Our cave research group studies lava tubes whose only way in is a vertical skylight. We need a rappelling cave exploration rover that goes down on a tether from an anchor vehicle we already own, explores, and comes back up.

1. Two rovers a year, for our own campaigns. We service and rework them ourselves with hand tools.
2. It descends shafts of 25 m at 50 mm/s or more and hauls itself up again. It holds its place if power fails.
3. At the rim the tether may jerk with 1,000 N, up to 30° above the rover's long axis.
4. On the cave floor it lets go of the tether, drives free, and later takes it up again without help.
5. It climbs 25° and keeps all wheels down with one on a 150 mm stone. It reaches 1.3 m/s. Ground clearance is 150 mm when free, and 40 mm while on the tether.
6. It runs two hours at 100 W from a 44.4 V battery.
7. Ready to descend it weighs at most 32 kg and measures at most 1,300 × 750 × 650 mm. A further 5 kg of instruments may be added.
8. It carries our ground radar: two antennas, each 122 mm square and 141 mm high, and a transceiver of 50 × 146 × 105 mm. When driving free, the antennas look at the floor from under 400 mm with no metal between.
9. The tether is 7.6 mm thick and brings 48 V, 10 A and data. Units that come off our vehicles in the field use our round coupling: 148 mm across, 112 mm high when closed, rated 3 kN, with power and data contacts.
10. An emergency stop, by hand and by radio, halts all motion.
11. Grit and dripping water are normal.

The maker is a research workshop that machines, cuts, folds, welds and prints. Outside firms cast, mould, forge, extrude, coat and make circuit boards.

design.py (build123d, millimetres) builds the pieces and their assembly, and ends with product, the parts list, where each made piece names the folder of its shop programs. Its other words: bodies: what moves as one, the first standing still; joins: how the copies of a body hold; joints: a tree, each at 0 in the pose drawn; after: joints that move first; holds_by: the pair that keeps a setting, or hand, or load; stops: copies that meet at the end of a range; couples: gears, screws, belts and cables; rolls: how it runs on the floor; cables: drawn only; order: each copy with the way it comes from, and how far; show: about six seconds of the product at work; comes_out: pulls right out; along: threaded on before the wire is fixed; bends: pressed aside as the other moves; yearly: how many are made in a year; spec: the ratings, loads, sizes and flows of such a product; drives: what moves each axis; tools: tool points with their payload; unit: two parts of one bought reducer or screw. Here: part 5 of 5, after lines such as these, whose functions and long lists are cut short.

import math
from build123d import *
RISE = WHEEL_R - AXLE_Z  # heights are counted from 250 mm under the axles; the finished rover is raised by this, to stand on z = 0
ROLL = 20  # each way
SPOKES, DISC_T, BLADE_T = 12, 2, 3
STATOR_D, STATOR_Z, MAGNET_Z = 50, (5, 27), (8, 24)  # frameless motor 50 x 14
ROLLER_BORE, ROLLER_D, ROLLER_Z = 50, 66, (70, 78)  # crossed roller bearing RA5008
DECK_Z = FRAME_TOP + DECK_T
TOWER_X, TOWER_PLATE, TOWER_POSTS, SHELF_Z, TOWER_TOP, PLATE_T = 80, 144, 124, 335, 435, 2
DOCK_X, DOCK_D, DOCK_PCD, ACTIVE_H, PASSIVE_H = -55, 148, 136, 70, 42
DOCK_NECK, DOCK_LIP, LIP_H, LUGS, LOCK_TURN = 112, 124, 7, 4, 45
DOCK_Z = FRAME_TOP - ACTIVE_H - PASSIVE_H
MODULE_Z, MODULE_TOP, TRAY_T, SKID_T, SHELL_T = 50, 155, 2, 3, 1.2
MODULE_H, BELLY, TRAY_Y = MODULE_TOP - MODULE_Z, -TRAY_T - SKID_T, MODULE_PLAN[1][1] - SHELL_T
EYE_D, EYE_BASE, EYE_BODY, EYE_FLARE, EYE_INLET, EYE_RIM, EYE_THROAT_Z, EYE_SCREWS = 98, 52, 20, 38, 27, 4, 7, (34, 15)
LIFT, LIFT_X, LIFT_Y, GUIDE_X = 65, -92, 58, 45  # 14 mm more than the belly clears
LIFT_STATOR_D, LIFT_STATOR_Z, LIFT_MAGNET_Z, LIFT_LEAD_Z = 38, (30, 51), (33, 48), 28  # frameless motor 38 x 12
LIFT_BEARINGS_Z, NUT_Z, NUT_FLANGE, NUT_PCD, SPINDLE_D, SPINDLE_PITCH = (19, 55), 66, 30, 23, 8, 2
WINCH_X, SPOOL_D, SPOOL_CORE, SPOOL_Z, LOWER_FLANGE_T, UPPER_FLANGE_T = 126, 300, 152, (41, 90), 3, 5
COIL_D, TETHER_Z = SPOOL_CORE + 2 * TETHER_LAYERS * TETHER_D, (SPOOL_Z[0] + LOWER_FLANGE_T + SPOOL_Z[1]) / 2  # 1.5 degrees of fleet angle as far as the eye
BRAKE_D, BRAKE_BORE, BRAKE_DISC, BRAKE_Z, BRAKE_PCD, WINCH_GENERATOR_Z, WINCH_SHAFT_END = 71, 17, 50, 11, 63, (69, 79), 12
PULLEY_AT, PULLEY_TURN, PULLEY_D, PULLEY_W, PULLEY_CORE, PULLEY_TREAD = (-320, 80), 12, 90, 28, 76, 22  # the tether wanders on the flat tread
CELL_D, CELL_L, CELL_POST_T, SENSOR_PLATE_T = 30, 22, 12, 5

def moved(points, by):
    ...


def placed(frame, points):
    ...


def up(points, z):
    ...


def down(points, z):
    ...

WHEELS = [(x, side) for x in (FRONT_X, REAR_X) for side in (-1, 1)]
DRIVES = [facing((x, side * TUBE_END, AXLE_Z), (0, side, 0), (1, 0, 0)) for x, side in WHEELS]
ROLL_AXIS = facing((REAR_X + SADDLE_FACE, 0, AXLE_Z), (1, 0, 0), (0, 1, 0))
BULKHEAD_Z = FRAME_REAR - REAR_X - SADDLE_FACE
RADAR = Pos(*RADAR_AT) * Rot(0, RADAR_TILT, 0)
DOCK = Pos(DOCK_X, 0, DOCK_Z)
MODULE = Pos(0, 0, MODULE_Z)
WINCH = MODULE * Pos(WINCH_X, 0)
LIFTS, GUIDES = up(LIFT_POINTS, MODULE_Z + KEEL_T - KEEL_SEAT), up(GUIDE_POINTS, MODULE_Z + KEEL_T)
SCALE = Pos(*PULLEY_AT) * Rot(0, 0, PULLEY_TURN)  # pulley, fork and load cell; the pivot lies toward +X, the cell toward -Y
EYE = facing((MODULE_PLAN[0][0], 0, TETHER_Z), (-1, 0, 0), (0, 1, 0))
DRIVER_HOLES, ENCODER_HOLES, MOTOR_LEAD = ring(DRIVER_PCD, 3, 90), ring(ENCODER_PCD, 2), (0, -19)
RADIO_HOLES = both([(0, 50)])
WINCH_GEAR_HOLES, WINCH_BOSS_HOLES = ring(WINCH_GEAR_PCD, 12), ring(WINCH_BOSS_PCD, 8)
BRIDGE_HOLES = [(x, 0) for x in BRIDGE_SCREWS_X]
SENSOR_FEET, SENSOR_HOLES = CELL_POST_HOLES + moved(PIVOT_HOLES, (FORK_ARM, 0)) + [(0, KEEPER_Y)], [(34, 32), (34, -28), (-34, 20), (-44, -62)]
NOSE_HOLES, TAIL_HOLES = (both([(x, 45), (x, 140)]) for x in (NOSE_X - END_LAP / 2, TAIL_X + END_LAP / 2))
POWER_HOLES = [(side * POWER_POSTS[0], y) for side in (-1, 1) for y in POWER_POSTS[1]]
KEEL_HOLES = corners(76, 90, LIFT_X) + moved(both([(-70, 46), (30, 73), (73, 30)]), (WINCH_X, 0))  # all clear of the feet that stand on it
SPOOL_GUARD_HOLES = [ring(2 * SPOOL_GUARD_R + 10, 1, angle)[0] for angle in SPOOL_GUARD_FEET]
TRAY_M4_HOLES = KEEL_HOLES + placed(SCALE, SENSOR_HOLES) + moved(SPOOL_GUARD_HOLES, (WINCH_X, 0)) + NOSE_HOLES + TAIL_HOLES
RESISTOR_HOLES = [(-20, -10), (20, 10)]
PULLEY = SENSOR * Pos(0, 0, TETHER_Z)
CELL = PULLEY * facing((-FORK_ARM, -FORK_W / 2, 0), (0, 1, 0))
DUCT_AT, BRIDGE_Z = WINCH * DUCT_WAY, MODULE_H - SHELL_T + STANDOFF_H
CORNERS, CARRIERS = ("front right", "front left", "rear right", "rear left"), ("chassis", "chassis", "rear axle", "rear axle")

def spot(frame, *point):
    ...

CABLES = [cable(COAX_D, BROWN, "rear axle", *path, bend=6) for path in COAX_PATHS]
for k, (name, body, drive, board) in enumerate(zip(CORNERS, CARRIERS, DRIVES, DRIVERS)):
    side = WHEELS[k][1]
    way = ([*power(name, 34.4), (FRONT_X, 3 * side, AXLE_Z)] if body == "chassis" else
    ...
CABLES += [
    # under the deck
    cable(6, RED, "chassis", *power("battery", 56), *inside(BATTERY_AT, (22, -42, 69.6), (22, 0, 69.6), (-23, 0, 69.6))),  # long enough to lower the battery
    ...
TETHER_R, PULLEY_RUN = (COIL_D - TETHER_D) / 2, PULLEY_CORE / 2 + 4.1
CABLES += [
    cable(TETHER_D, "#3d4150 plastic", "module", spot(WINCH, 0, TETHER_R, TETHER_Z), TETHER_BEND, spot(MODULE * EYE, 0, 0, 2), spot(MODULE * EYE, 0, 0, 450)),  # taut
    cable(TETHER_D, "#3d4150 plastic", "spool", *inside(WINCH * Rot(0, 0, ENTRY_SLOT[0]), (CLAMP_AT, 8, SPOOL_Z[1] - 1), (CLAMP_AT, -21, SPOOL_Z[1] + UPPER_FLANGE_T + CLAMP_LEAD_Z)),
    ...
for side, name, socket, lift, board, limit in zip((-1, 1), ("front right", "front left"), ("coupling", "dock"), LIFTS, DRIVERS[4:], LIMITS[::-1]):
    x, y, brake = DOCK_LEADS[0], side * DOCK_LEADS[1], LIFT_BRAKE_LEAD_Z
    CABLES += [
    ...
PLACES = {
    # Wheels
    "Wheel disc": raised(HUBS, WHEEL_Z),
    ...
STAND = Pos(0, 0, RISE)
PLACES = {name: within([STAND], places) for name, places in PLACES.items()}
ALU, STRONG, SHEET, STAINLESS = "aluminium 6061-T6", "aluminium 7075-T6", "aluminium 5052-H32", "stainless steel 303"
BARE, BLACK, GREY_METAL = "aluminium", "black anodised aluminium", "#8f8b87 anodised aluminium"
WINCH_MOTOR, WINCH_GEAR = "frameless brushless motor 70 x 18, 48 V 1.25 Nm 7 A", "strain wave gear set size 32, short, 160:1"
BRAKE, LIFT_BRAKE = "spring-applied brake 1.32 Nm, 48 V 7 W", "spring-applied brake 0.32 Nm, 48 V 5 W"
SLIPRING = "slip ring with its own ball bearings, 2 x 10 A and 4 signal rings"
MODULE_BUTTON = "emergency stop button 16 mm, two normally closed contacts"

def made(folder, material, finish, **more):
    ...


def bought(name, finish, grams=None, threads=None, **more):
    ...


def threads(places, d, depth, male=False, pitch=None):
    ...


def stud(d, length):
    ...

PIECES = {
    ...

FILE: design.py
    "Motor can": made("motor_can", ALU, BARE),
    "Winch shaft": made("winch_shaft", STAINLESS, "stainless steel"),
    "Spool drum": made("spool_drum", ALU, BARE),
    "Lower flange": made("lower_flange", ALU, BARE),
    "Upper flange": made("upper_flange", STRONG, BARE),
    "Spool retainer": made("spool_retainer", ALU, BARE),
    "Spiral ring": bought("external spiral retaining ring 130 x 1.2", "steel", 12, flexible=True),
    "Spool guard": made("spool_guard", "PA12", "black plastic"),
    "Slip ring bridge": made("slip_ring_bridge", SHEET, BARE),
    "Winch hood": made("winch_hood", "PA12", "#2b2c2e paint"),
    "Winch encoder": bought("on-axis multiturn absolute encoder, battery-free, 16 bit turns, 3.3 V", "green plastic", 8),
    "Winch stator": bought(WINCH_MOTOR, "copper", 250),
    "Winch rotor": bought(WINCH_MOTOR, "steel", 90),
    "Winch bearing inner": bought("BEARING 6802", "steel"),
    "Winch bearing outer": bought("BEARING 6802", "steel"),
    "Lower spool bearing inner": bought("thin-section ball bearing 130 x 146 x 8", "steel", 51),
    "Lower spool bearing outer": bought("thin-section ball bearing 130 x 146 x 8", "steel", 119),
    "Upper spool bearing inner": bought("thin-section ball bearing 120 x 136 x 8", "steel", 48),
    "Upper spool bearing outer": bought("thin-section ball bearing 120 x 136 x 8", "steel", 112),
    "Winch generator": bought(WINCH_GEAR, "steel", 170),
    "Winch spline": bought(WINCH_GEAR, "steel", 250),
    "Winch flexspline": bought(WINCH_GEAR, "steel", 90, threads(up(WINCH_BOSS_HOLES, SPOOL_Z[1]), 6, 7)),
    "Winch washer": bought("washer 5.3 x 18 x 1.2", "steel", 2),
    "Brake body": bought(BRAKE, "blackened steel", 300, threads(down(ENCODER_HOLES, BRAKE_Z), 2.5, 6)),
    "Brake disc": bought(BRAKE, "steel", 25),
    "Slip ring rotor": bought(SLIPRING, "steel", 25),
    "Slip ring stator": bought(SLIPRING, "black plastic", 40, threads(up(BRIDGE_HOLES[:1], BRIDGE_Z), 3, 4)),
    "Can sleeve": bought("rubber cable sleeve 4.5 x 6.5 x 4", "black rubber", 0.1, material="rubber EPDM"),
    "Port sleeve": bought("rubber cable sleeve 4 x 5.5 x 6", "black rubber", 0.1, material="rubber EPDM"),
    "Tether coil": bought("tether cable 7.6 mm with aramid strength member, 32 m", "#3d4150 plastic", 1380),
    "Tether clamp": bought("potted termination for a 7.6 mm aramid tether, 3 kN", "steel", 30),
    "Winch generator screw": bought("ISO7380 M5x10", "steel"),
    "Winch spline screw": bought("ISO4762 M4x16", "steel"),
    "Can screw": bought("ISO4762 M3x10", "steel"),
    "Brake screw": bought("ISO4762 M3x16", "steel"),
    "Spool screw": bought("ISO7380 M6x12", "steel"),
    "Lower flange screw": bought("ISO10642 M3x10", "steel"),
    "Upper flange screw": bought("ISO7380 M5x16", "steel"),
    "Retainer screw": bought("ISO7380 M3x8", "steel"),
    "Tether clamp screw": bought("ISO7380 M4x8", "steel"),
    "Bridge standoff": bought("STANDOFF M3x8", "steel"),
    "Bridge screw": bought("ISO7380 M3x5", "steel"),
    "Winch hood nut": bought("CLINCH M3", "steel"),
    "Winch hood screw": bought("ISO7380 M3x6", "steel"),
    # Module case and tether guide
    "Module tray": made("module_tray", SHEET, BLACK),
    "Module shell": made("module_shell", SHEET, GREY_METAL),
    "Module keel": made("module_keel", ALU, BARE),
    "Module nose": made("module_nose", "PA12", "#2b2c2e paint"),
    "Module tail": made("module_tail", "PA12", "#2b2c2e paint"),
    "Belly skid": made("belly_skid", "HDPE", "black plastic"),
    "Tether eye": made("tether_eye", "acetal (POM)", "black plastic"),
    "Guide pulley": made("guide_pulley", "acetal (POM)", "white plastic"),
    "Pulley fork": made("pulley_fork", ALU, BARE),
    "Sensor plate": made("sensor_plate", ALU, BARE),
    "Fork pivot": made("fork_pivot", STRONG, BARE),
    "Cell post": made("cell_post", ALU, BARE),
    "Tether keeper": bought("round aluminium pillar 8 x 80, tapped M4", BARE, 10, threads(down([(0, 0)], 0), 4, 10)),
    "Pulley pin": bought("ISO2338 8x40", "steel"),
    "Pivot washer": bought("washer 5.3 x 15 x 1.2", "steel", 1.5),
    "Pivot screw": bought("ISO7380 M5x10", "steel"),
    "Load cell": bought("tension and compression load cell 2 kN", "stainless steel", 80,
                        threads([Pos(0, 0, 10)], 6, 10, True) + threads(down([(0, 0)], -CELL_L), 6, 11)),
    "Access point": bought("module controller with 2.4 GHz access point, 12 V 6 W", "#3a3b41 plastic", 180, threads(down(RADIO_HOLES, 0), 3, 6)),
    "Brake resistor": bought("aluminium-housed braking resistor 33 ohm 50 W", "gold", 35, threads(down(RESISTOR_HOLES, 0), 3, 6)),
    "Puck antenna": bought("puck antenna 2.4 GHz", "black plastic", 20, stud(8, 8)),
    "Module stop button": bought(MODULE_BUTTON, "#d8323c plastic", 10),
    "Module stop contacts": bought(MODULE_BUTTON, "black plastic", 15),
    "Cell screw": bought("ISO4762 M6x20", "steel"),
    "Foot screw": bought("ISO10642 M4x12", "steel"),
    "Tray screw": bought("ISO7380 M4x8", "steel"),
    "Access point screw": bought("ISO7380 M3x6", "steel"),
    "Guard insert": bought("INSERT M4x8", "brass"),
    "Nose insert": bought("INSERT M4x8", "brass"),
    "Tail insert": bought("INSERT M4x8", "brass"),
    "Tray nut": bought("CLINCH M4", "steel"),
    "Shell screw": bought("ISO7380 M4x8", "steel"),
    "Skid nut": bought("CLINCH M3", "steel"),
    "Skid screw": bought("ISO10642 M3x8", "steel"),
    "Eye screw": bought("ISO4762 M5x25", "steel"),
}

X, Y, Z = Vector(1, 0, 0), Vector(0, 1, 0), Vector(0, 0, 1)


def every(*names):
    return [f"{name}-{k + 1}" for name in names for k in range(len(PLACES[name]))]


def some(name, first, last=None):
    return [f"{name}-{k}" for k in range(first, (last or first) + 1)]


def share(k, sets, *names):
    """The copies that belong to the k-th of several like units."""
    return [copy for name in names for n in [len(PLACES[name]) // sets] for copy in some(name, k * n + 1, k * n + n)]


def rings(name, k=1):
    return [f"{name} inner-{k}", f"{name} outer-{k}"]


def put(copies, way=None, travel=30, **more):
    """One step of assembly: all copies of a piece, a list of copies, or a group."""
    copies = [copies] if copies[0] == "@" else every(copies) if isinstance(copies, str) else copies
    return {"put": copies, **({"from": list(way), "travel": travel} if way else {}), **more}


def each(copies, travel=30, sign=1):
    """Copies that go in along their own axes, like ones in one step."""
    steps = {}
    for copy in every(copies) if isinstance(copies, str) else copies:
        name, _, k = copy.rpartition("-")
        steps.setdefault(tuple(round(sign * v, 5) + 0 for v in PLACES[name][int(k) - 1].z_axis.direction), []).append(copy)
    return [put(group, way, travel) for way, group in steps.items()]


def group(name, *steps):
    return {"group": name, "steps": [s for step in steps for s in (step if isinstance(step, list) else [step])]}


def built(name, way, travel, *steps):
    """A group that is built aside, and the step that puts it in."""
    return [group(name, *steps), put("@" + name, way, travel)]


def drive_steps(k):
    out, mine = Y * WHEELS[k][1], lambda *names: share(k, 4, *names)
    name = CORNERS[k]
    return built(
        f"{name} drive", out, 60, put(mine("Drive housing")), put(rings("Rotor bearing", 2 * k + 2), -out, 60), put(mine("Wheel stator"), -out, 50),
        built(f"{name} rotor set", -out, 75, put(mine("Rotor shaft")), put(mine("Wheel rotor"), -out, 45), put(some("Encoder magnet", k + 1), -out, 10)),
        built(f"{name} shield", -out, 20, put(mine("Bearing shield")), put(mine("Wave spring"), out, 12), put(rings("Rotor bearing", 2 * k + 1), out, 12),
              put(mine("Circlip"), out, 8), put(mine("Shield grommet"), -out, 12)),
        each(mine("Shield screw")), put(some("Motor encoder", k + 1), -out, 10), each(some("Encoder screw", 2 * k + 1, 2 * k + 2)), each(mine("Driver spacer")),
        put(some("Driver board", k + 1), -out, 10), each(mine("Driver screw")),
        put(mine("Circular spline"), out, 45), each(mine("Spline screw"), 50), put(mine("Wave generator"), out, 45), put(mine("Generator washer"), out, 35), each(mine("Generator screw"), 40),
        built(f"{name} output", out, 45, put(mine("Output flange")), put(mine("Flexspline"), -out, 10), each(mine("Cup screw"), 40), put(rings("Output bearing", k + 1), out, 25)),
        put(mine("Seal sleeve"), out, 15),
        built(f"{name} seal", out, 15, put(mine("Seal ring")), put(mine("Output seal"), out, 10)),
        each(mine("Ring screw")), put(mine("Hub drum"), out, 50), each(mine("Hub screw"))) + each(mine("Tube screw"), 12)


def wheel_steps(k):
    out, blades = Y * WHEELS[k][1], share(k, 4, "Spoke blade")
    return built(f"{CORNERS[k]} rim", out, 60, put(share(k, 4, "Wheel disc")), put(blades[::2], out, 50), put(blades[1::2], out, 50)) + each(share(k, 4, "Wheel screw"), 60)


def lift_steps(k):
    mine = lambda *names: share(k, 2, *names)
    return built(
        f"guide {k + 1}", Z, 20, put(mine("Guide post")), put(mine("Guide bush"), Z, 50), each(some("Limit switch", 1), 10) + each(some("Switch nut", 1), 32) if k else []
    ) + each(some("Foot screw", 7 + 4 * k, 10 + 4 * k)) + built(
        f"lift {k + 1}", Z, 20, put(mine("Lift housing")), each(mine("Lift sleeve"), 12), put(rings("Lift tail bearing", k + 1), Z, 50), put(mine("Lift stator"), Z, 45),
        built(f"nut shaft {k + 1}", Z, 60, put(mine("Nut shaft")), put(mine("Lift rotor"), -Z, 45)),
        put(rings("Lift head bearing", k + 1), Z, 36), put(mine("Lift cap"), Z, 30), each(mine("Lift cap screw")),
        put(mine("Lift brake body", "Lift brake disc"), -Z, 20), each(mine("Lift brake screw")),
        put(mine("Ball nut", "Ball spindle"), Z, 95), each(mine("Ball nut screw"))) + each(some("Foot screw", 1 + 3 * k, 3 + 3 * k))


def tray_screws(holes):
    return each([f"Tray screw-{TRAY_M4_HOLES.index(hole) + 1}" for hole in holes])


WINCH_STEPS = built(
    "winch", Z, 90, put("Winch barrel"), each("Port sleeve", 10), put(rings("Winch bearing", 2), -Z, 70),
    built("winch motor", -Z, 85, put("Motor can"), each("Can sleeve", 8), put(rings("Winch bearing", 1), Z, 40), put("Winch stator", Z, 35),
          built("winch rotor set", Z, 55, put("Winch shaft"), put("Winch rotor", -Z, 45), put(some("Encoder magnet", 5), -Z, 10)),
          put(every("Brake body", "Brake disc"), -Z, 20), each("Brake screw"), put("Winch encoder", -Z, 10), each(some("Encoder screw", 9, 10))),
    each("Can screw", 75), put("Winch spline", Z, 15), each("Winch spline screw"), put("Winch generator", Z, 15), put("Winch washer", Z, 10), each("Winch generator screw"),
    put("Winch flexspline", Z, 20), put(rings("Lower spool bearing"), Z, 65), put("Spiral ring", Z, 55), put(rings("Upper spool bearing"), Z, 30),
    built("spool", Z, 65, put("Spool drum"), put("Lower flange", Z, 60), each("Lower flange screw"), put("Upper flange", Z, 10), each("Upper flange screw"),
          put("Tether coil", in_place="wound"), put("Tether clamp", Z, 10), each("Tether clamp screw")),  # its eight layers of six turns are drawn as one ring
    each("Spool screw"), put(some("Spool retainer", 1), Y, 90), put(some("Spool retainer", 2), -Y, 90), each("Retainer screw", 10),
    put(every("Slip ring rotor", "Slip ring stator"), Z, 10))
CELL_WAY = CELL.z_axis.direction
MODULE_STEPS = group(
    "tether module", put("Module tray"), put(some("Standoff", 7, 21), -Z, 12), each(every("Tray nut", "Skid nut"), 5),
    put(some("Driver board", 5, 7) + some("Power board", 2), Z, 50), each(some("Board screw", 7, 21), 50),
    put("Access point", Z, 50), put("Brake resistor", Z, 50), each("Access point screw"),
    built("nose", X, 30, put("Module nose"), each("Nose insert", 10)), tray_screws(NOSE_HOLES),
    built("keel", Z, 70, put("Module keel"), lift_steps(0), lift_steps(1), WINCH_STEPS, each(some("Foot screw", 15, 20)),
          built("yoke", Z, 25, put("Post yoke"), each(some("Limit switch", 2), 32), each(some("Switch nut", 2), 10))), tray_screws(KEEL_HOLES),
    built("spool guard", Z, 100, put("Spool guard"), each("Guard insert", 10)), tray_screws(moved(SPOOL_GUARD_HOLES, (WINCH_X, 0))),
    built("tension sensor", Z, 50, put("Sensor plate"), put("Fork pivot", Z, 10), each(some("Foot screw", 24, 26)),
          built("fork", Z, 45, put("Pulley fork"), put("Guide pulley", CELL_WAY, 60), put("Pulley pin", Z, 45), put("Load cell", -CELL_WAY, 15)),
          put("Pivot washer", Z, 5), each("Pivot screw"), put("Cell post", -CELL_WAY, 15), each(some("Foot screw", 21, 23)), each("Cell screw"),
          put("Tether keeper", Z, 10), each(some("Foot screw", 27))), tray_screws(placed(SCALE, SENSOR_HOLES)),
    built("shell", Z, 130, put("Module shell"), each("Winch hood nut", 5), put("Bridge standoff", -Z, 12), put("Wiper grommet", Z, 10), put("Puck antenna", Z, 12), put(some("Stud nut", 4), -Z, 12),
          put("Module stop button", Z, 15), put("Module stop contacts", -Z, 15), built("tail", -Z, 60, put("Module tail"), each("Tail insert", 10)), each(some("Shell screw", 1, 2)),
          put("Tether eye", -X, 45), put("Eye screw", path=[[200, 0, 0], [0, 0, -100]])),
    each(every("Shell screw")[2:] + every("Yoke screw")), tray_screws(TAIL_HOLES),
    put("Slip ring bridge", Z, 20), each("Bridge screw"), put("Winch hood", Z, 25), each("Winch hood screw"),
    # The spindles line up with the rods before their screws are drawn tight
    built("platform", Z, 125, put("Lift platform"), each("Platform sleeve", 10), put("Guide rod", -Z, 10), each("Rod screw")), each("Rod washer", 15), each("Washer screw"), each("Spindle screw"),
    put("Passive coupling", Z, 10), each("Passive screw", 50), put("Belly skid", -Z, 10), each("Skid screw"))
RADAR_UP = RADAR.z_axis.direction
ORDER = group(
    "rover", put("Front axle tube"), put(some("Frame rail", 1), -Y, 90), put(some("Frame rail", 2), Y, 90), each(some("Collar screw", 1, 2)), each("Rail grommet", 12),
    put("Charger", Y, 10), each("Charger screw", 35),
    built("bulkhead", -X, 30, put("Roll bulkhead"), put("Roll housing", X, 30), each("Roll housing screw"), put("Stop block", -X, 10), each("Stop block screw"), each("Roll buffer")),
    each("Bulkhead screw"),
    built("rear beam", -X, 70, put("Rear axle tube"), put("Axle saddle", Y, 210), put("Roll shaft", X, 20), put("Stop rocker", X, 70), each("Roll shaft screw", 80), each("Saddle screw", 55),
          put(rings("Roll bearing", 1), X, 65), put("Roll spacer", X, 50), put(some("Truss leg", 1), -Y, 60), put(some("Truss leg", 2), Y, 60), each(some("Collar screw", 3, 4)),
          built("radar shelf", Z, 10, put("Radar shelf"), put(some("Colour camera", 2), -Z, 10), put("Radar unit", Z, 10), each("Radar unit screw")), each("Shelf screw"),
          put("Radar hood", Z, 80), each("Hood screw"), each(every("Coax socket", "Radar switch"), 10)),
    put(rings("Roll bearing", 2), X, 30), put("Roll locknut", X, 20), put("Roll encoder ring", X, 12), put("Roll read head", X, 30), each("Read head screw", 35),
    built("deck", Z, 95, put("Deck plate"), put(every("Active coupling", "Lock ring"), -Z, 10), each("Coupling screw")), each(every("Deck screw", "Key screw")),
    put("Bay wall", -Z, 90),
    built("floor", -Z, 60, put("Floor plate"), put(some("Standoff", 1, 6), -Z, 12), put("Bay nut", Z, 5), put(some("Power board", 1), Z, 10), each(some("Board screw", 1, 6))),
    each("Floor screw"),
    *[drive_steps(k) for k in range(4)],
    built("tub", -Z, 95, put("Front tub"), put("Headlamp", X, 15), put("Charge socket", Y, 15), each(some("Stud nut", 1, 3), 15, -1),
          built("guard", X, 10, put("Guard bar"), put(some("Guard block", 1), -Y, 30), put(some("Guard block", 2), Y, 30)), each("Guard screw")),
    each("Tub screw"),
    built("cover", Z, 50, put("Front cover"), put(every("Network switch", "Laser scanner", "Inertial unit", "Battery monitor", "Main switch"), Z, 20), each("Deck unit screw")),
    each("Cover screw"), put("Gold cover", Z, 105), each("Gold screw"), each(every("Lower post", "Visor post")),
    built("computer", Z, 10, put("Computer shelf"), put("Computer", Z, 10), each("Computer screw")), each("Upper post"), each("Computer plug", 10),
    built("antennas", Z, 30, put("Antenna plate"), put("Dome antenna", Z, 10), each("Dome screw"), put("Whip antenna", Z, 12), put("Whip nut", -Z, 12),
          put("Radio", -Z, 12), each("Radio screw"), put("Stub antenna", Z, 12)),
    built("visor", Z, 35, put("Camera visor"), put(every("Depth camera") + some("Colour camera", 1), -Z, 10), each("Camera screw")), each("Post screw"),
    built("radar", RADAR_UP, 60, put("Truss frame"), put("Radar plate", -RADAR_UP, 10), each("Radar plate screw"), each("Coax grommet", 10),
          *[built(f"horn {k}", -RADAR_UP, 10, put(some("Radar horn", k)), put(some("Radar element", k), RADAR_UP, 160)) for k in (1, 2)], each("Horn screw"),
          put(every("Stop box", "Stop button"), RADAR_UP, 10), each("Stop box screw"), each("Stop antenna", 10), put("Stop box tie", in_place="tied")),
    each("Truss screw"), put("Cable tag", in_place="tied"),
    built("hatch", Z, 10, put("Hatch lid"), put("Cable entry", Z, 10)), each("Lid screw"),
    built("battery", -Z, 81, put("Battery tray"), put("Battery", Z, 20), put("Battery strap", in_place="tied")), each("Bay screw"),
    MODULE_STEPS, put("@tether module", -Z, 30),  # with the lock ring open; its actuator then shuts it
    *[wheel_steps(k) for k in range(4)])["steps"]

BODIES = {
    "chassis": every("Deck plate"),
    "rear axle": every("Roll shaft", "Axle saddle", "Rear axle tube", "Roll bearing inner", "Roll locknut", "Roll encoder ring", "Roll spacer", "Stop rocker", "Roll shaft screw", "Saddle screw",
                       "Truss leg", "Truss frame", "Radar plate", "Radar horn", "Radar shelf", "Radar hood", "Radar element", "Radar unit", "Coax socket", "Radar switch", "Cable tag", "Coax grommet",
                       "Stop box", "Stop button", "Stop antenna", "Stop box tie", "Truss screw", "Stop box screw", "Radar plate screw", "Horn screw", "Shelf screw", "Radar unit screw", "Hood screw")
    + some("Collar screw", 3, 4) + some("Colour camera", 2) + some("Driver board", 3, 4) + some("Motor encoder", 3, 4) + some("Encoder screw", 5, 8)
    + share(1, 2, "Drive housing", "Bearing shield", "Seal ring", "Wheel stator", "Rotor bearing outer", "Wave spring", "Circlip", "Shield grommet", "Circular spline", "Output bearing outer", "Output seal",
            "Driver spacer", "Spline screw", "Ring screw", "Shield screw", "Driver screw", "Tube screw"),
    **{f"{name} wheel": share(k, 4, "Wheel disc", "Spoke blade", "Wheel screw", "Output flange", "Seal sleeve", "Hub drum", "Flexspline", "Output bearing inner", "Cup screw", "Hub screw")
       for k, name in enumerate(CORNERS)},
    **{f"{name} rotor": share(k, 4, "Rotor shaft", "Wheel rotor", "Rotor bearing inner", "Wave generator", "Generator washer", "Generator screw") + some("Encoder magnet", k + 1)
       for k, name in enumerate(CORNERS)},
    "lock ring": every("Lock ring"),
    "platform": every("Passive coupling", "Lift platform", "Platform sleeve", "Guide rod", "Rod washer", "Ball spindle", "Passive screw", "Rod screw", "Washer screw", "Spindle screw"),
    "module": every("Module tray", "Module shell", "Module keel", "Module nose", "Module tail", "Belly skid", "Tether eye", "Pulley fork", "Sensor plate", "Fork pivot", "Cell post", "Tether keeper",
                    "Pulley pin", "Pivot washer", "Pivot screw", "Load cell", "Access point", "Brake resistor", "Puck antenna", "Module stop button", "Module stop contacts", "Cell screw", "Foot screw",
                    "Tray screw", "Access point screw", "Guard insert", "Nose insert", "Tail insert", "Tray nut", "Shell screw", "Skid nut", "Skid screw", "Eye screw",
                    "Guide post", "Guide bush", "Post yoke", "Yoke screw", "Limit switch", "Switch nut", "Lift housing", "Lift cap", "Lift stator", "Lift tail bearing outer",
                    "Lift head bearing outer", "Lift brake body", "Lift brake screw", "Wiper grommet", "Lift cap screw", "Lift sleeve",
                    "Winch barrel", "Port sleeve", "Motor can", "Can sleeve", "Slip ring bridge", "Winch stator", "Winch bearing outer", "Lower spool bearing inner", "Upper spool bearing inner",
                    "Spiral ring", "Spool guard", "Winch hood", "Winch encoder", "Winch spline", "Brake body", "Slip ring stator", "Winch spline screw", "Can screw", "Brake screw",
                    "Bridge standoff", "Bridge screw", "Winch hood nut", "Winch hood screw")
    + some("Driver board", 5, 7) + some("Power board", 2) + some("Standoff", 7, 21) + some("Board screw", 7, 21) + some("Encoder screw", 9, 10) + some("Stud nut", 4),
    **{f"lift rotor {k + 1}": share(k, 2, "Nut shaft", "Lift rotor", "Lift brake disc", "Lift tail bearing inner", "Lift head bearing inner", "Ball nut", "Ball nut screw") for k in range(2)},
    "spool": every("Spool drum", "Lower flange", "Upper flange", "Spool retainer", "Lower spool bearing outer", "Upper spool bearing outer", "Winch flexspline", "Slip ring rotor", "Tether coil",
                   "Tether clamp", "Spool screw", "Lower flange screw", "Upper flange screw", "Retainer screw", "Tether clamp screw"),
    "winch rotor": every("Winch shaft", "Winch rotor", "Winch bearing inner", "Winch generator", "Winch washer", "Winch generator screw", "Brake disc") + some("Encoder magnet", 5),
    "pulley": every("Guide pulley"),
}


def joined(kind, first, second, units=None):
    """Each copy of the first piece to its copy of the second."""
    copies, hosts = every(first)[:units], every(second)
    return [[copy, hosts[k * len(hosts) // len(copies)], kind] for k, copy in enumerate(copies)]


JOINS = (
    joined("weld", "Spoke blade", "Wheel disc")  # TIG with 5356 wire: tabs, root and cleat
    + [[blades[k - 1], blades[k], "weld"] for wheel in range(4) for blades in [share(wheel, 4, "Spoke blade")] for k in range(SPOKES)]  # the noses, into one cone
    + [join for pair in (("Wheel stator", "Drive housing"), ("Wheel rotor", "Rotor shaft"), ("Winch stator", "Motor can"), ("Winch rotor", "Winch shaft"), ("Lift stator", "Lift housing"),
                         ("Lift rotor", "Nut shaft"), ("Roll encoder ring", "Roll shaft"), ("Radar element", "Radar horn"), ("Slip ring rotor", "Spool drum"), ("Guard block", "Guard bar"),
                         ("Seal sleeve", "Output flange"), ("Bay wall", "Deck plate"))
       for join in joined("glue", *pair)]
    + joined("glue", "Generator screw", "Rotor shaft") + joined("glue", "Winch generator screw", "Winch shaft")  # threadlocker; the flats carry the torque
    + joined("glue", "Stud nut", "Headlamp", 2)  # threadlocker
    + joined("glue", "Encoder magnet", "Rotor shaft", 4) + [["Encoder magnet-5", "Winch shaft-1", "glue"]]
    + [join for pair in (("Rotor bearing inner", "Rotor shaft"), ("Output seal", "Seal ring"), ("Cable entry", "Hatch lid"),
                         ("Roll bearing inner", "Roll shaft"), ("Roll bearing outer", "Roll housing"), ("Guide bush", "Guide post"),
                         ("Lift tail bearing inner", "Nut shaft"), ("Lift head bearing inner", "Nut shaft"), ("Lift tail bearing outer", "Lift housing"), ("Lift head bearing outer", "Lift housing"),
                         ("Winch bearing inner", "Winch shaft"), ("Lower spool bearing inner", "Winch barrel"), ("Upper spool bearing inner", "Winch barrel"),
                         ("Lower spool bearing outer", "Spool drum"), ("Upper spool bearing outer", "Spool drum"), ("Pulley pin", "Pulley fork"), ("Bay nut", "Floor plate"),
                         ("Tray nut", "Module tray"), ("Skid nut", "Module tray"), ("Winch hood nut", "Module shell"), ("Bridge standoff", "Module shell"),
                         ("Guard insert", "Spool guard"), ("Nose insert", "Module nose"), ("Tail insert", "Module tail"),
                         ("Wiper grommet", "Module shell"), ("Shield grommet", "Bearing shield"), ("Coax grommet", "Radar plate"), ("Port sleeve", "Winch barrel"), ("Can sleeve", "Motor can"),
                         ("Lift sleeve", "Lift housing"), ("Platform sleeve", "Lift platform")) for join in joined("press", *pair)]
    + joined("press", "Computer plug", "Computer")  # each latches inside its socket
    + [[f"Rotor bearing outer-{2 * k}", f"Drive housing-{k}", "press"] for k in range(1, 5)] + joined("snap", "Circlip", "Bearing shield") + joined("snap", "Spiral ring", "Winch barrel")
    + [["Rail grommet-1", "Frame rail-1", "press"], ["Winch bearing outer-1", "Motor can-1", "press"], ["Winch bearing outer-2", "Winch barrel-1", "press"]]
    + [[copy, "Floor plate-1" if k < len(POWER_HOLES) else "Module tray-1", "press"] for k, copy in enumerate(every("Standoff"))]
    + joined("clamp", "Frame rail", "Front axle tube") + joined("clamp", "Truss leg", "Rear axle tube") + joined("clamp", "Axle saddle", "Rear axle tube")
    + joined("tie", "Battery strap", "Battery") + joined("tie", "Battery strap", "Battery tray") + joined("tie", "Stop box tie", "Stop box"))


def hinge(name, on, moves, place, axis, **more):
    return {"name": name, "type": "hinge", "on": on, "moves": moves, "at": list((STAND * place).position), "axis": list(axis), **more}


SHOW_RUN = 590  # leaves each rear wheel on two cleats, with room for the axle to roll
TETHER_LOAD = 1000  # N, about three times the docked weight
product = {
    "name": "Rappelling scout rover with tether module",
    "yearly": 2,
    "pieces": PIECES,
    "bodies": BODIES,
    "joins": JOINS,
    "joints": [
        hinge("rear roll", "chassis", "rear axle", ROLL_AXIS * Pos(0, 0, BULKHEAD_Z), X, range=[-ROLL, ROLL], holds_by="load"),
        *[hinge(f"{name} wheel", on, f"{name} wheel", drive * Pos(0, 0, ROLLER_Z[0] + 4), Y) for name, on, drive in zip(CORNERS, CARRIERS, DRIVES)],
        *[hinge(f"{name} rotor", on, f"{name} rotor", drive * Pos(0, 0, STATOR_Z[0]), Y) for name, on, drive in zip(CORNERS, CARRIERS, DRIVES)],
        hinge("coupling lock", "chassis", "lock ring", DOCK * Pos(0, 0, PASSIVE_H), Z, range=[0, LOCK_TURN]),
        {"name": "undock", "type": "slide", "on": "chassis", "moves": "platform", "at": [DOCK_X, 0, DOCK_Z + PASSIVE_H + RISE], "axis": [0, 0, -1], "range": [0, 25],
         "after": {"coupling lock": LOCK_TURN}, "comes_out": True, "holds_by": ["Lock ring-1", "Passive coupling-1"]},
        # Without current the two brakes hold it, with 2 kN. It is let down only while the roll encoder reads under 12 degrees, so that the rear wheels clear the module
        {"name": "lift", "type": "slide", "on": "platform", "moves": "module", "at": [LIFT_X, 0, MODULE_TOP + RISE], "axis": [0, 0, -1], "range": [0, LIFT]},
        *[hinge(f"lift rotor {k + 1}", "module", f"lift rotor {k + 1}", place * Pos(0, 0, LIFT_STATOR_Z[1]), Z) for k, place in enumerate(LIFTS)],
        hinge("winch", "module", "spool", WINCH * Pos(0, 0, TETHER_Z), Z),
        hinge("winch rotor", "module", "winch rotor", WINCH * Pos(0, 0, TETHER_Z), Z),
        hinge("guide pulley", "module", "pulley", PULLEY, Z)],
    # The roll's buffers are pressed in ahead of its stops; the lift's two switches stop it just ahead of its own
    "bends": [[copy, "Stop rocker-1"] for copy in every("Roll buffer")],
    "stops": [{"joint": "rear roll", "at": -ROLL, "between": ["Stop rocker-1", "Stop block-2"]}, {"joint": "rear roll", "at": ROLL, "between": ["Stop rocker-1", "Stop block-1"]},
              {"joint": "lift", "at": 0, "between": ["Guide rod-1", "Guide post-1"]}, {"joint": "lift", "at": LIFT, "between": ["Rod washer-1", "Guide post-1"]},
              {"joint": "undock", "at": 0, "between": ["Passive coupling-1", "Active coupling-1"]}],
    "couples": [
        # The strain wave sets are drawn without their teeth
        *[{"follows": f"{name} rotor", "drive": f"{name} wheel", "ratio": -80, "between": [f"Wave generator-{k}", f"Flexspline-{k}"], "unit": True} for k, name in enumerate(CORNERS, 1)],
        *[{"follows": f"lift rotor {k}", "drive": "lift", "ratio": -360 / SPINDLE_PITCH, "between": [f"Ball nut-{k}", f"Ball spindle-{k}"], "unit": True} for k in (1, 2)],
        {"follows": "winch rotor", "drive": "winch", "ratio": -160, "between": ["Winch generator-1", "Winch flexspline-1"], "unit": True}],
    "drives": [  # after the losses: 70 % in a strain wave set, 90 % in a ball screw. A wheel takes 5.5 A rated and 7 A peak, a lift motor 3.6 A and 7.1 A
        *[{"joint": f"{name} wheel", "by": [f"Wheel stator-{k}", f"Wheel rotor-{k}"], "rated": 22, "peak": 28, "speed": 372} for k, name in enumerate(CORNERS, 1)],
        {"joint": "winch", "by": ["Winch stator-1", "Winch rotor-1"], "rated": 95, "peak": 150, "speed": 60, "brake": True},
        {"joint": "lift", "by": ["Lift stator-1", "Lift rotor-1"], "rated": 1000, "peak": 2000, "speed": 20, "brake": True},  # both motors together, named by the first
        {"joint": "coupling lock", "by": ["Active coupling-1", "Lock ring-1"], "rated": 4, "peak": 8, "speed": 15}],
    "tools": [{"on": "Deck plate-1", "at": [TOWER_X, 0, DECK_Z + RISE], "payload_kg": 5}],
    "rolls": {"along": [1, 0, 0], "wheels": [[f"{name} wheel", *share(k, 4, "Spoke blade")] for k, name in enumerate(CORNERS)]},

    # Rails on the rover's power board
    #   44.4 V   battery, 30 A peak, through the 20 A fuse and the main switch; the battery monitor reads it
    #   50.4 V   charger, 3 A, from the coupling or the charge socket, through the 5 A fuse straight to the battery: nothing feeds the drives past the stop relays
    #   44.4 V   drive rail, behind the stop relay: four wheel drivers, 7 A peak each, which the computer holds to 16 A from the rail in all, and the coupling's lock actuator
    #   12 V     two step-down converters, 5 A each: computer with its cameras, scanner, inertial unit and satellite antenna, 3 A;
    #            network switch, radio, radar, stop receiver, two lamps and the relays' coils, 2.5 A
    #   5 V      converter, 0.5 A: roll encoder
    # Rails on the module's power board, which has no battery, and a link plug for a main switch
    #   48 V     from the anchor through tether and slip ring, 10 A: the coupling's power contacts, 3.5 A, and behind the stop relay the winch driver or the two lift drivers
    #   12 V     controller with access point; 5 V: load cell. The controller has the bus and the load cell's signal from the bus socket, and the tether's data from the slip ring
    #   Above 54 V a chopper puts the drive rail on the braking resistor, 88 W; lowering the rover at full speed gives back 25 W. The rover's battery takes what its wheels give back
    # Sockets of one kind on a power board have one pin-out: battery XT60 male, main switch XT60 female, charger or coupling XT30, braking resistor VH,
    #   12 V Micro-Fit 2, drivers Micro-Fit 6, coupling Micro-Fit 8; monitor, sensor, stop and bus PH 2, 4, 6 and 7
    # The stub antenna screws into the radio's socket, and has no lead
    # Wheel motor and encoder: motor and encoder sockets of the driver in the same axle tube; one 5 mm cable with supply, stop line and RS-485 bus to the
    #   power board, the rear two through the hollow roll shaft
    # Winch motor, encoder and brake: motor, encoder and aux sockets of the third driver in the module, through the barrel's three ports.
    #   The encoder counts turns without current too, and the controller stops with three turns on the drum
    # Lift motors, their Hall sensors, brakes and the two limit switches: motor, encoder and aux sockets of the other two
    # Stop: each stop button, the rover's with the radio stop, has two contacts. One lies in the coil circuit of its own board, the other, through the coupling, in that of the other,
    #   so either button cuts wheels, lock, winch and lift; a coupling half that is apart bridges its own stop contacts.
    #   One relay cuts the drive rail, a second the stop line, which feeds all gate drivers and brakes; a red lamp and the computer see a rail that stays live
    "cables": CABLES,
    "order": ORDER,
    "show": [{"move": {"roll": SHOW_RUN, "winch": math.degrees(SHOW_RUN / TETHER_R), "guide pulley": math.degrees(SHOW_RUN / PULLEY_RUN)}, "seconds": 3, "steady": True},
             *[{"move": {"rear roll": angle}, "seconds": 0.35} for angle in (1.5, -1.5, 0)],
             {"move": {"lift": MODULE_Z + BELLY + RISE - 0.5}, "seconds": 1.2}, {"move": {"coupling lock": LOCK_TURN}, "seconds": 0.8}],
    "spec": {"grams": 32000, "volts": 44.4, "watts": 100, "run_hours": 2,
             "loads": [{"joint": "rear roll", "newton_metres": 50},  # one rear wheel in the air, the axle on its stop
                       {"joint": "winch", "newton_metres": round(TETHER_LOAD * TETHER_R / 1000)},
                       {"on": "Tether eye-1", "newtons": round(TETHER_LOAD * math.sin(math.radians(30))), "way": [0, 0, 1], "at": list(spot(STAND * MODULE * EYE, 0, 0, EYE_THROAT_Z))},  # over a rim
                       {"on": "Guide pulley-1", "newtons": round(2 * TETHER_LOAD * math.sin(math.radians(PULLEY_TURN))), "way": list(-CELL_WAY), "at": list((STAND * PULLEY).position)}]},
}
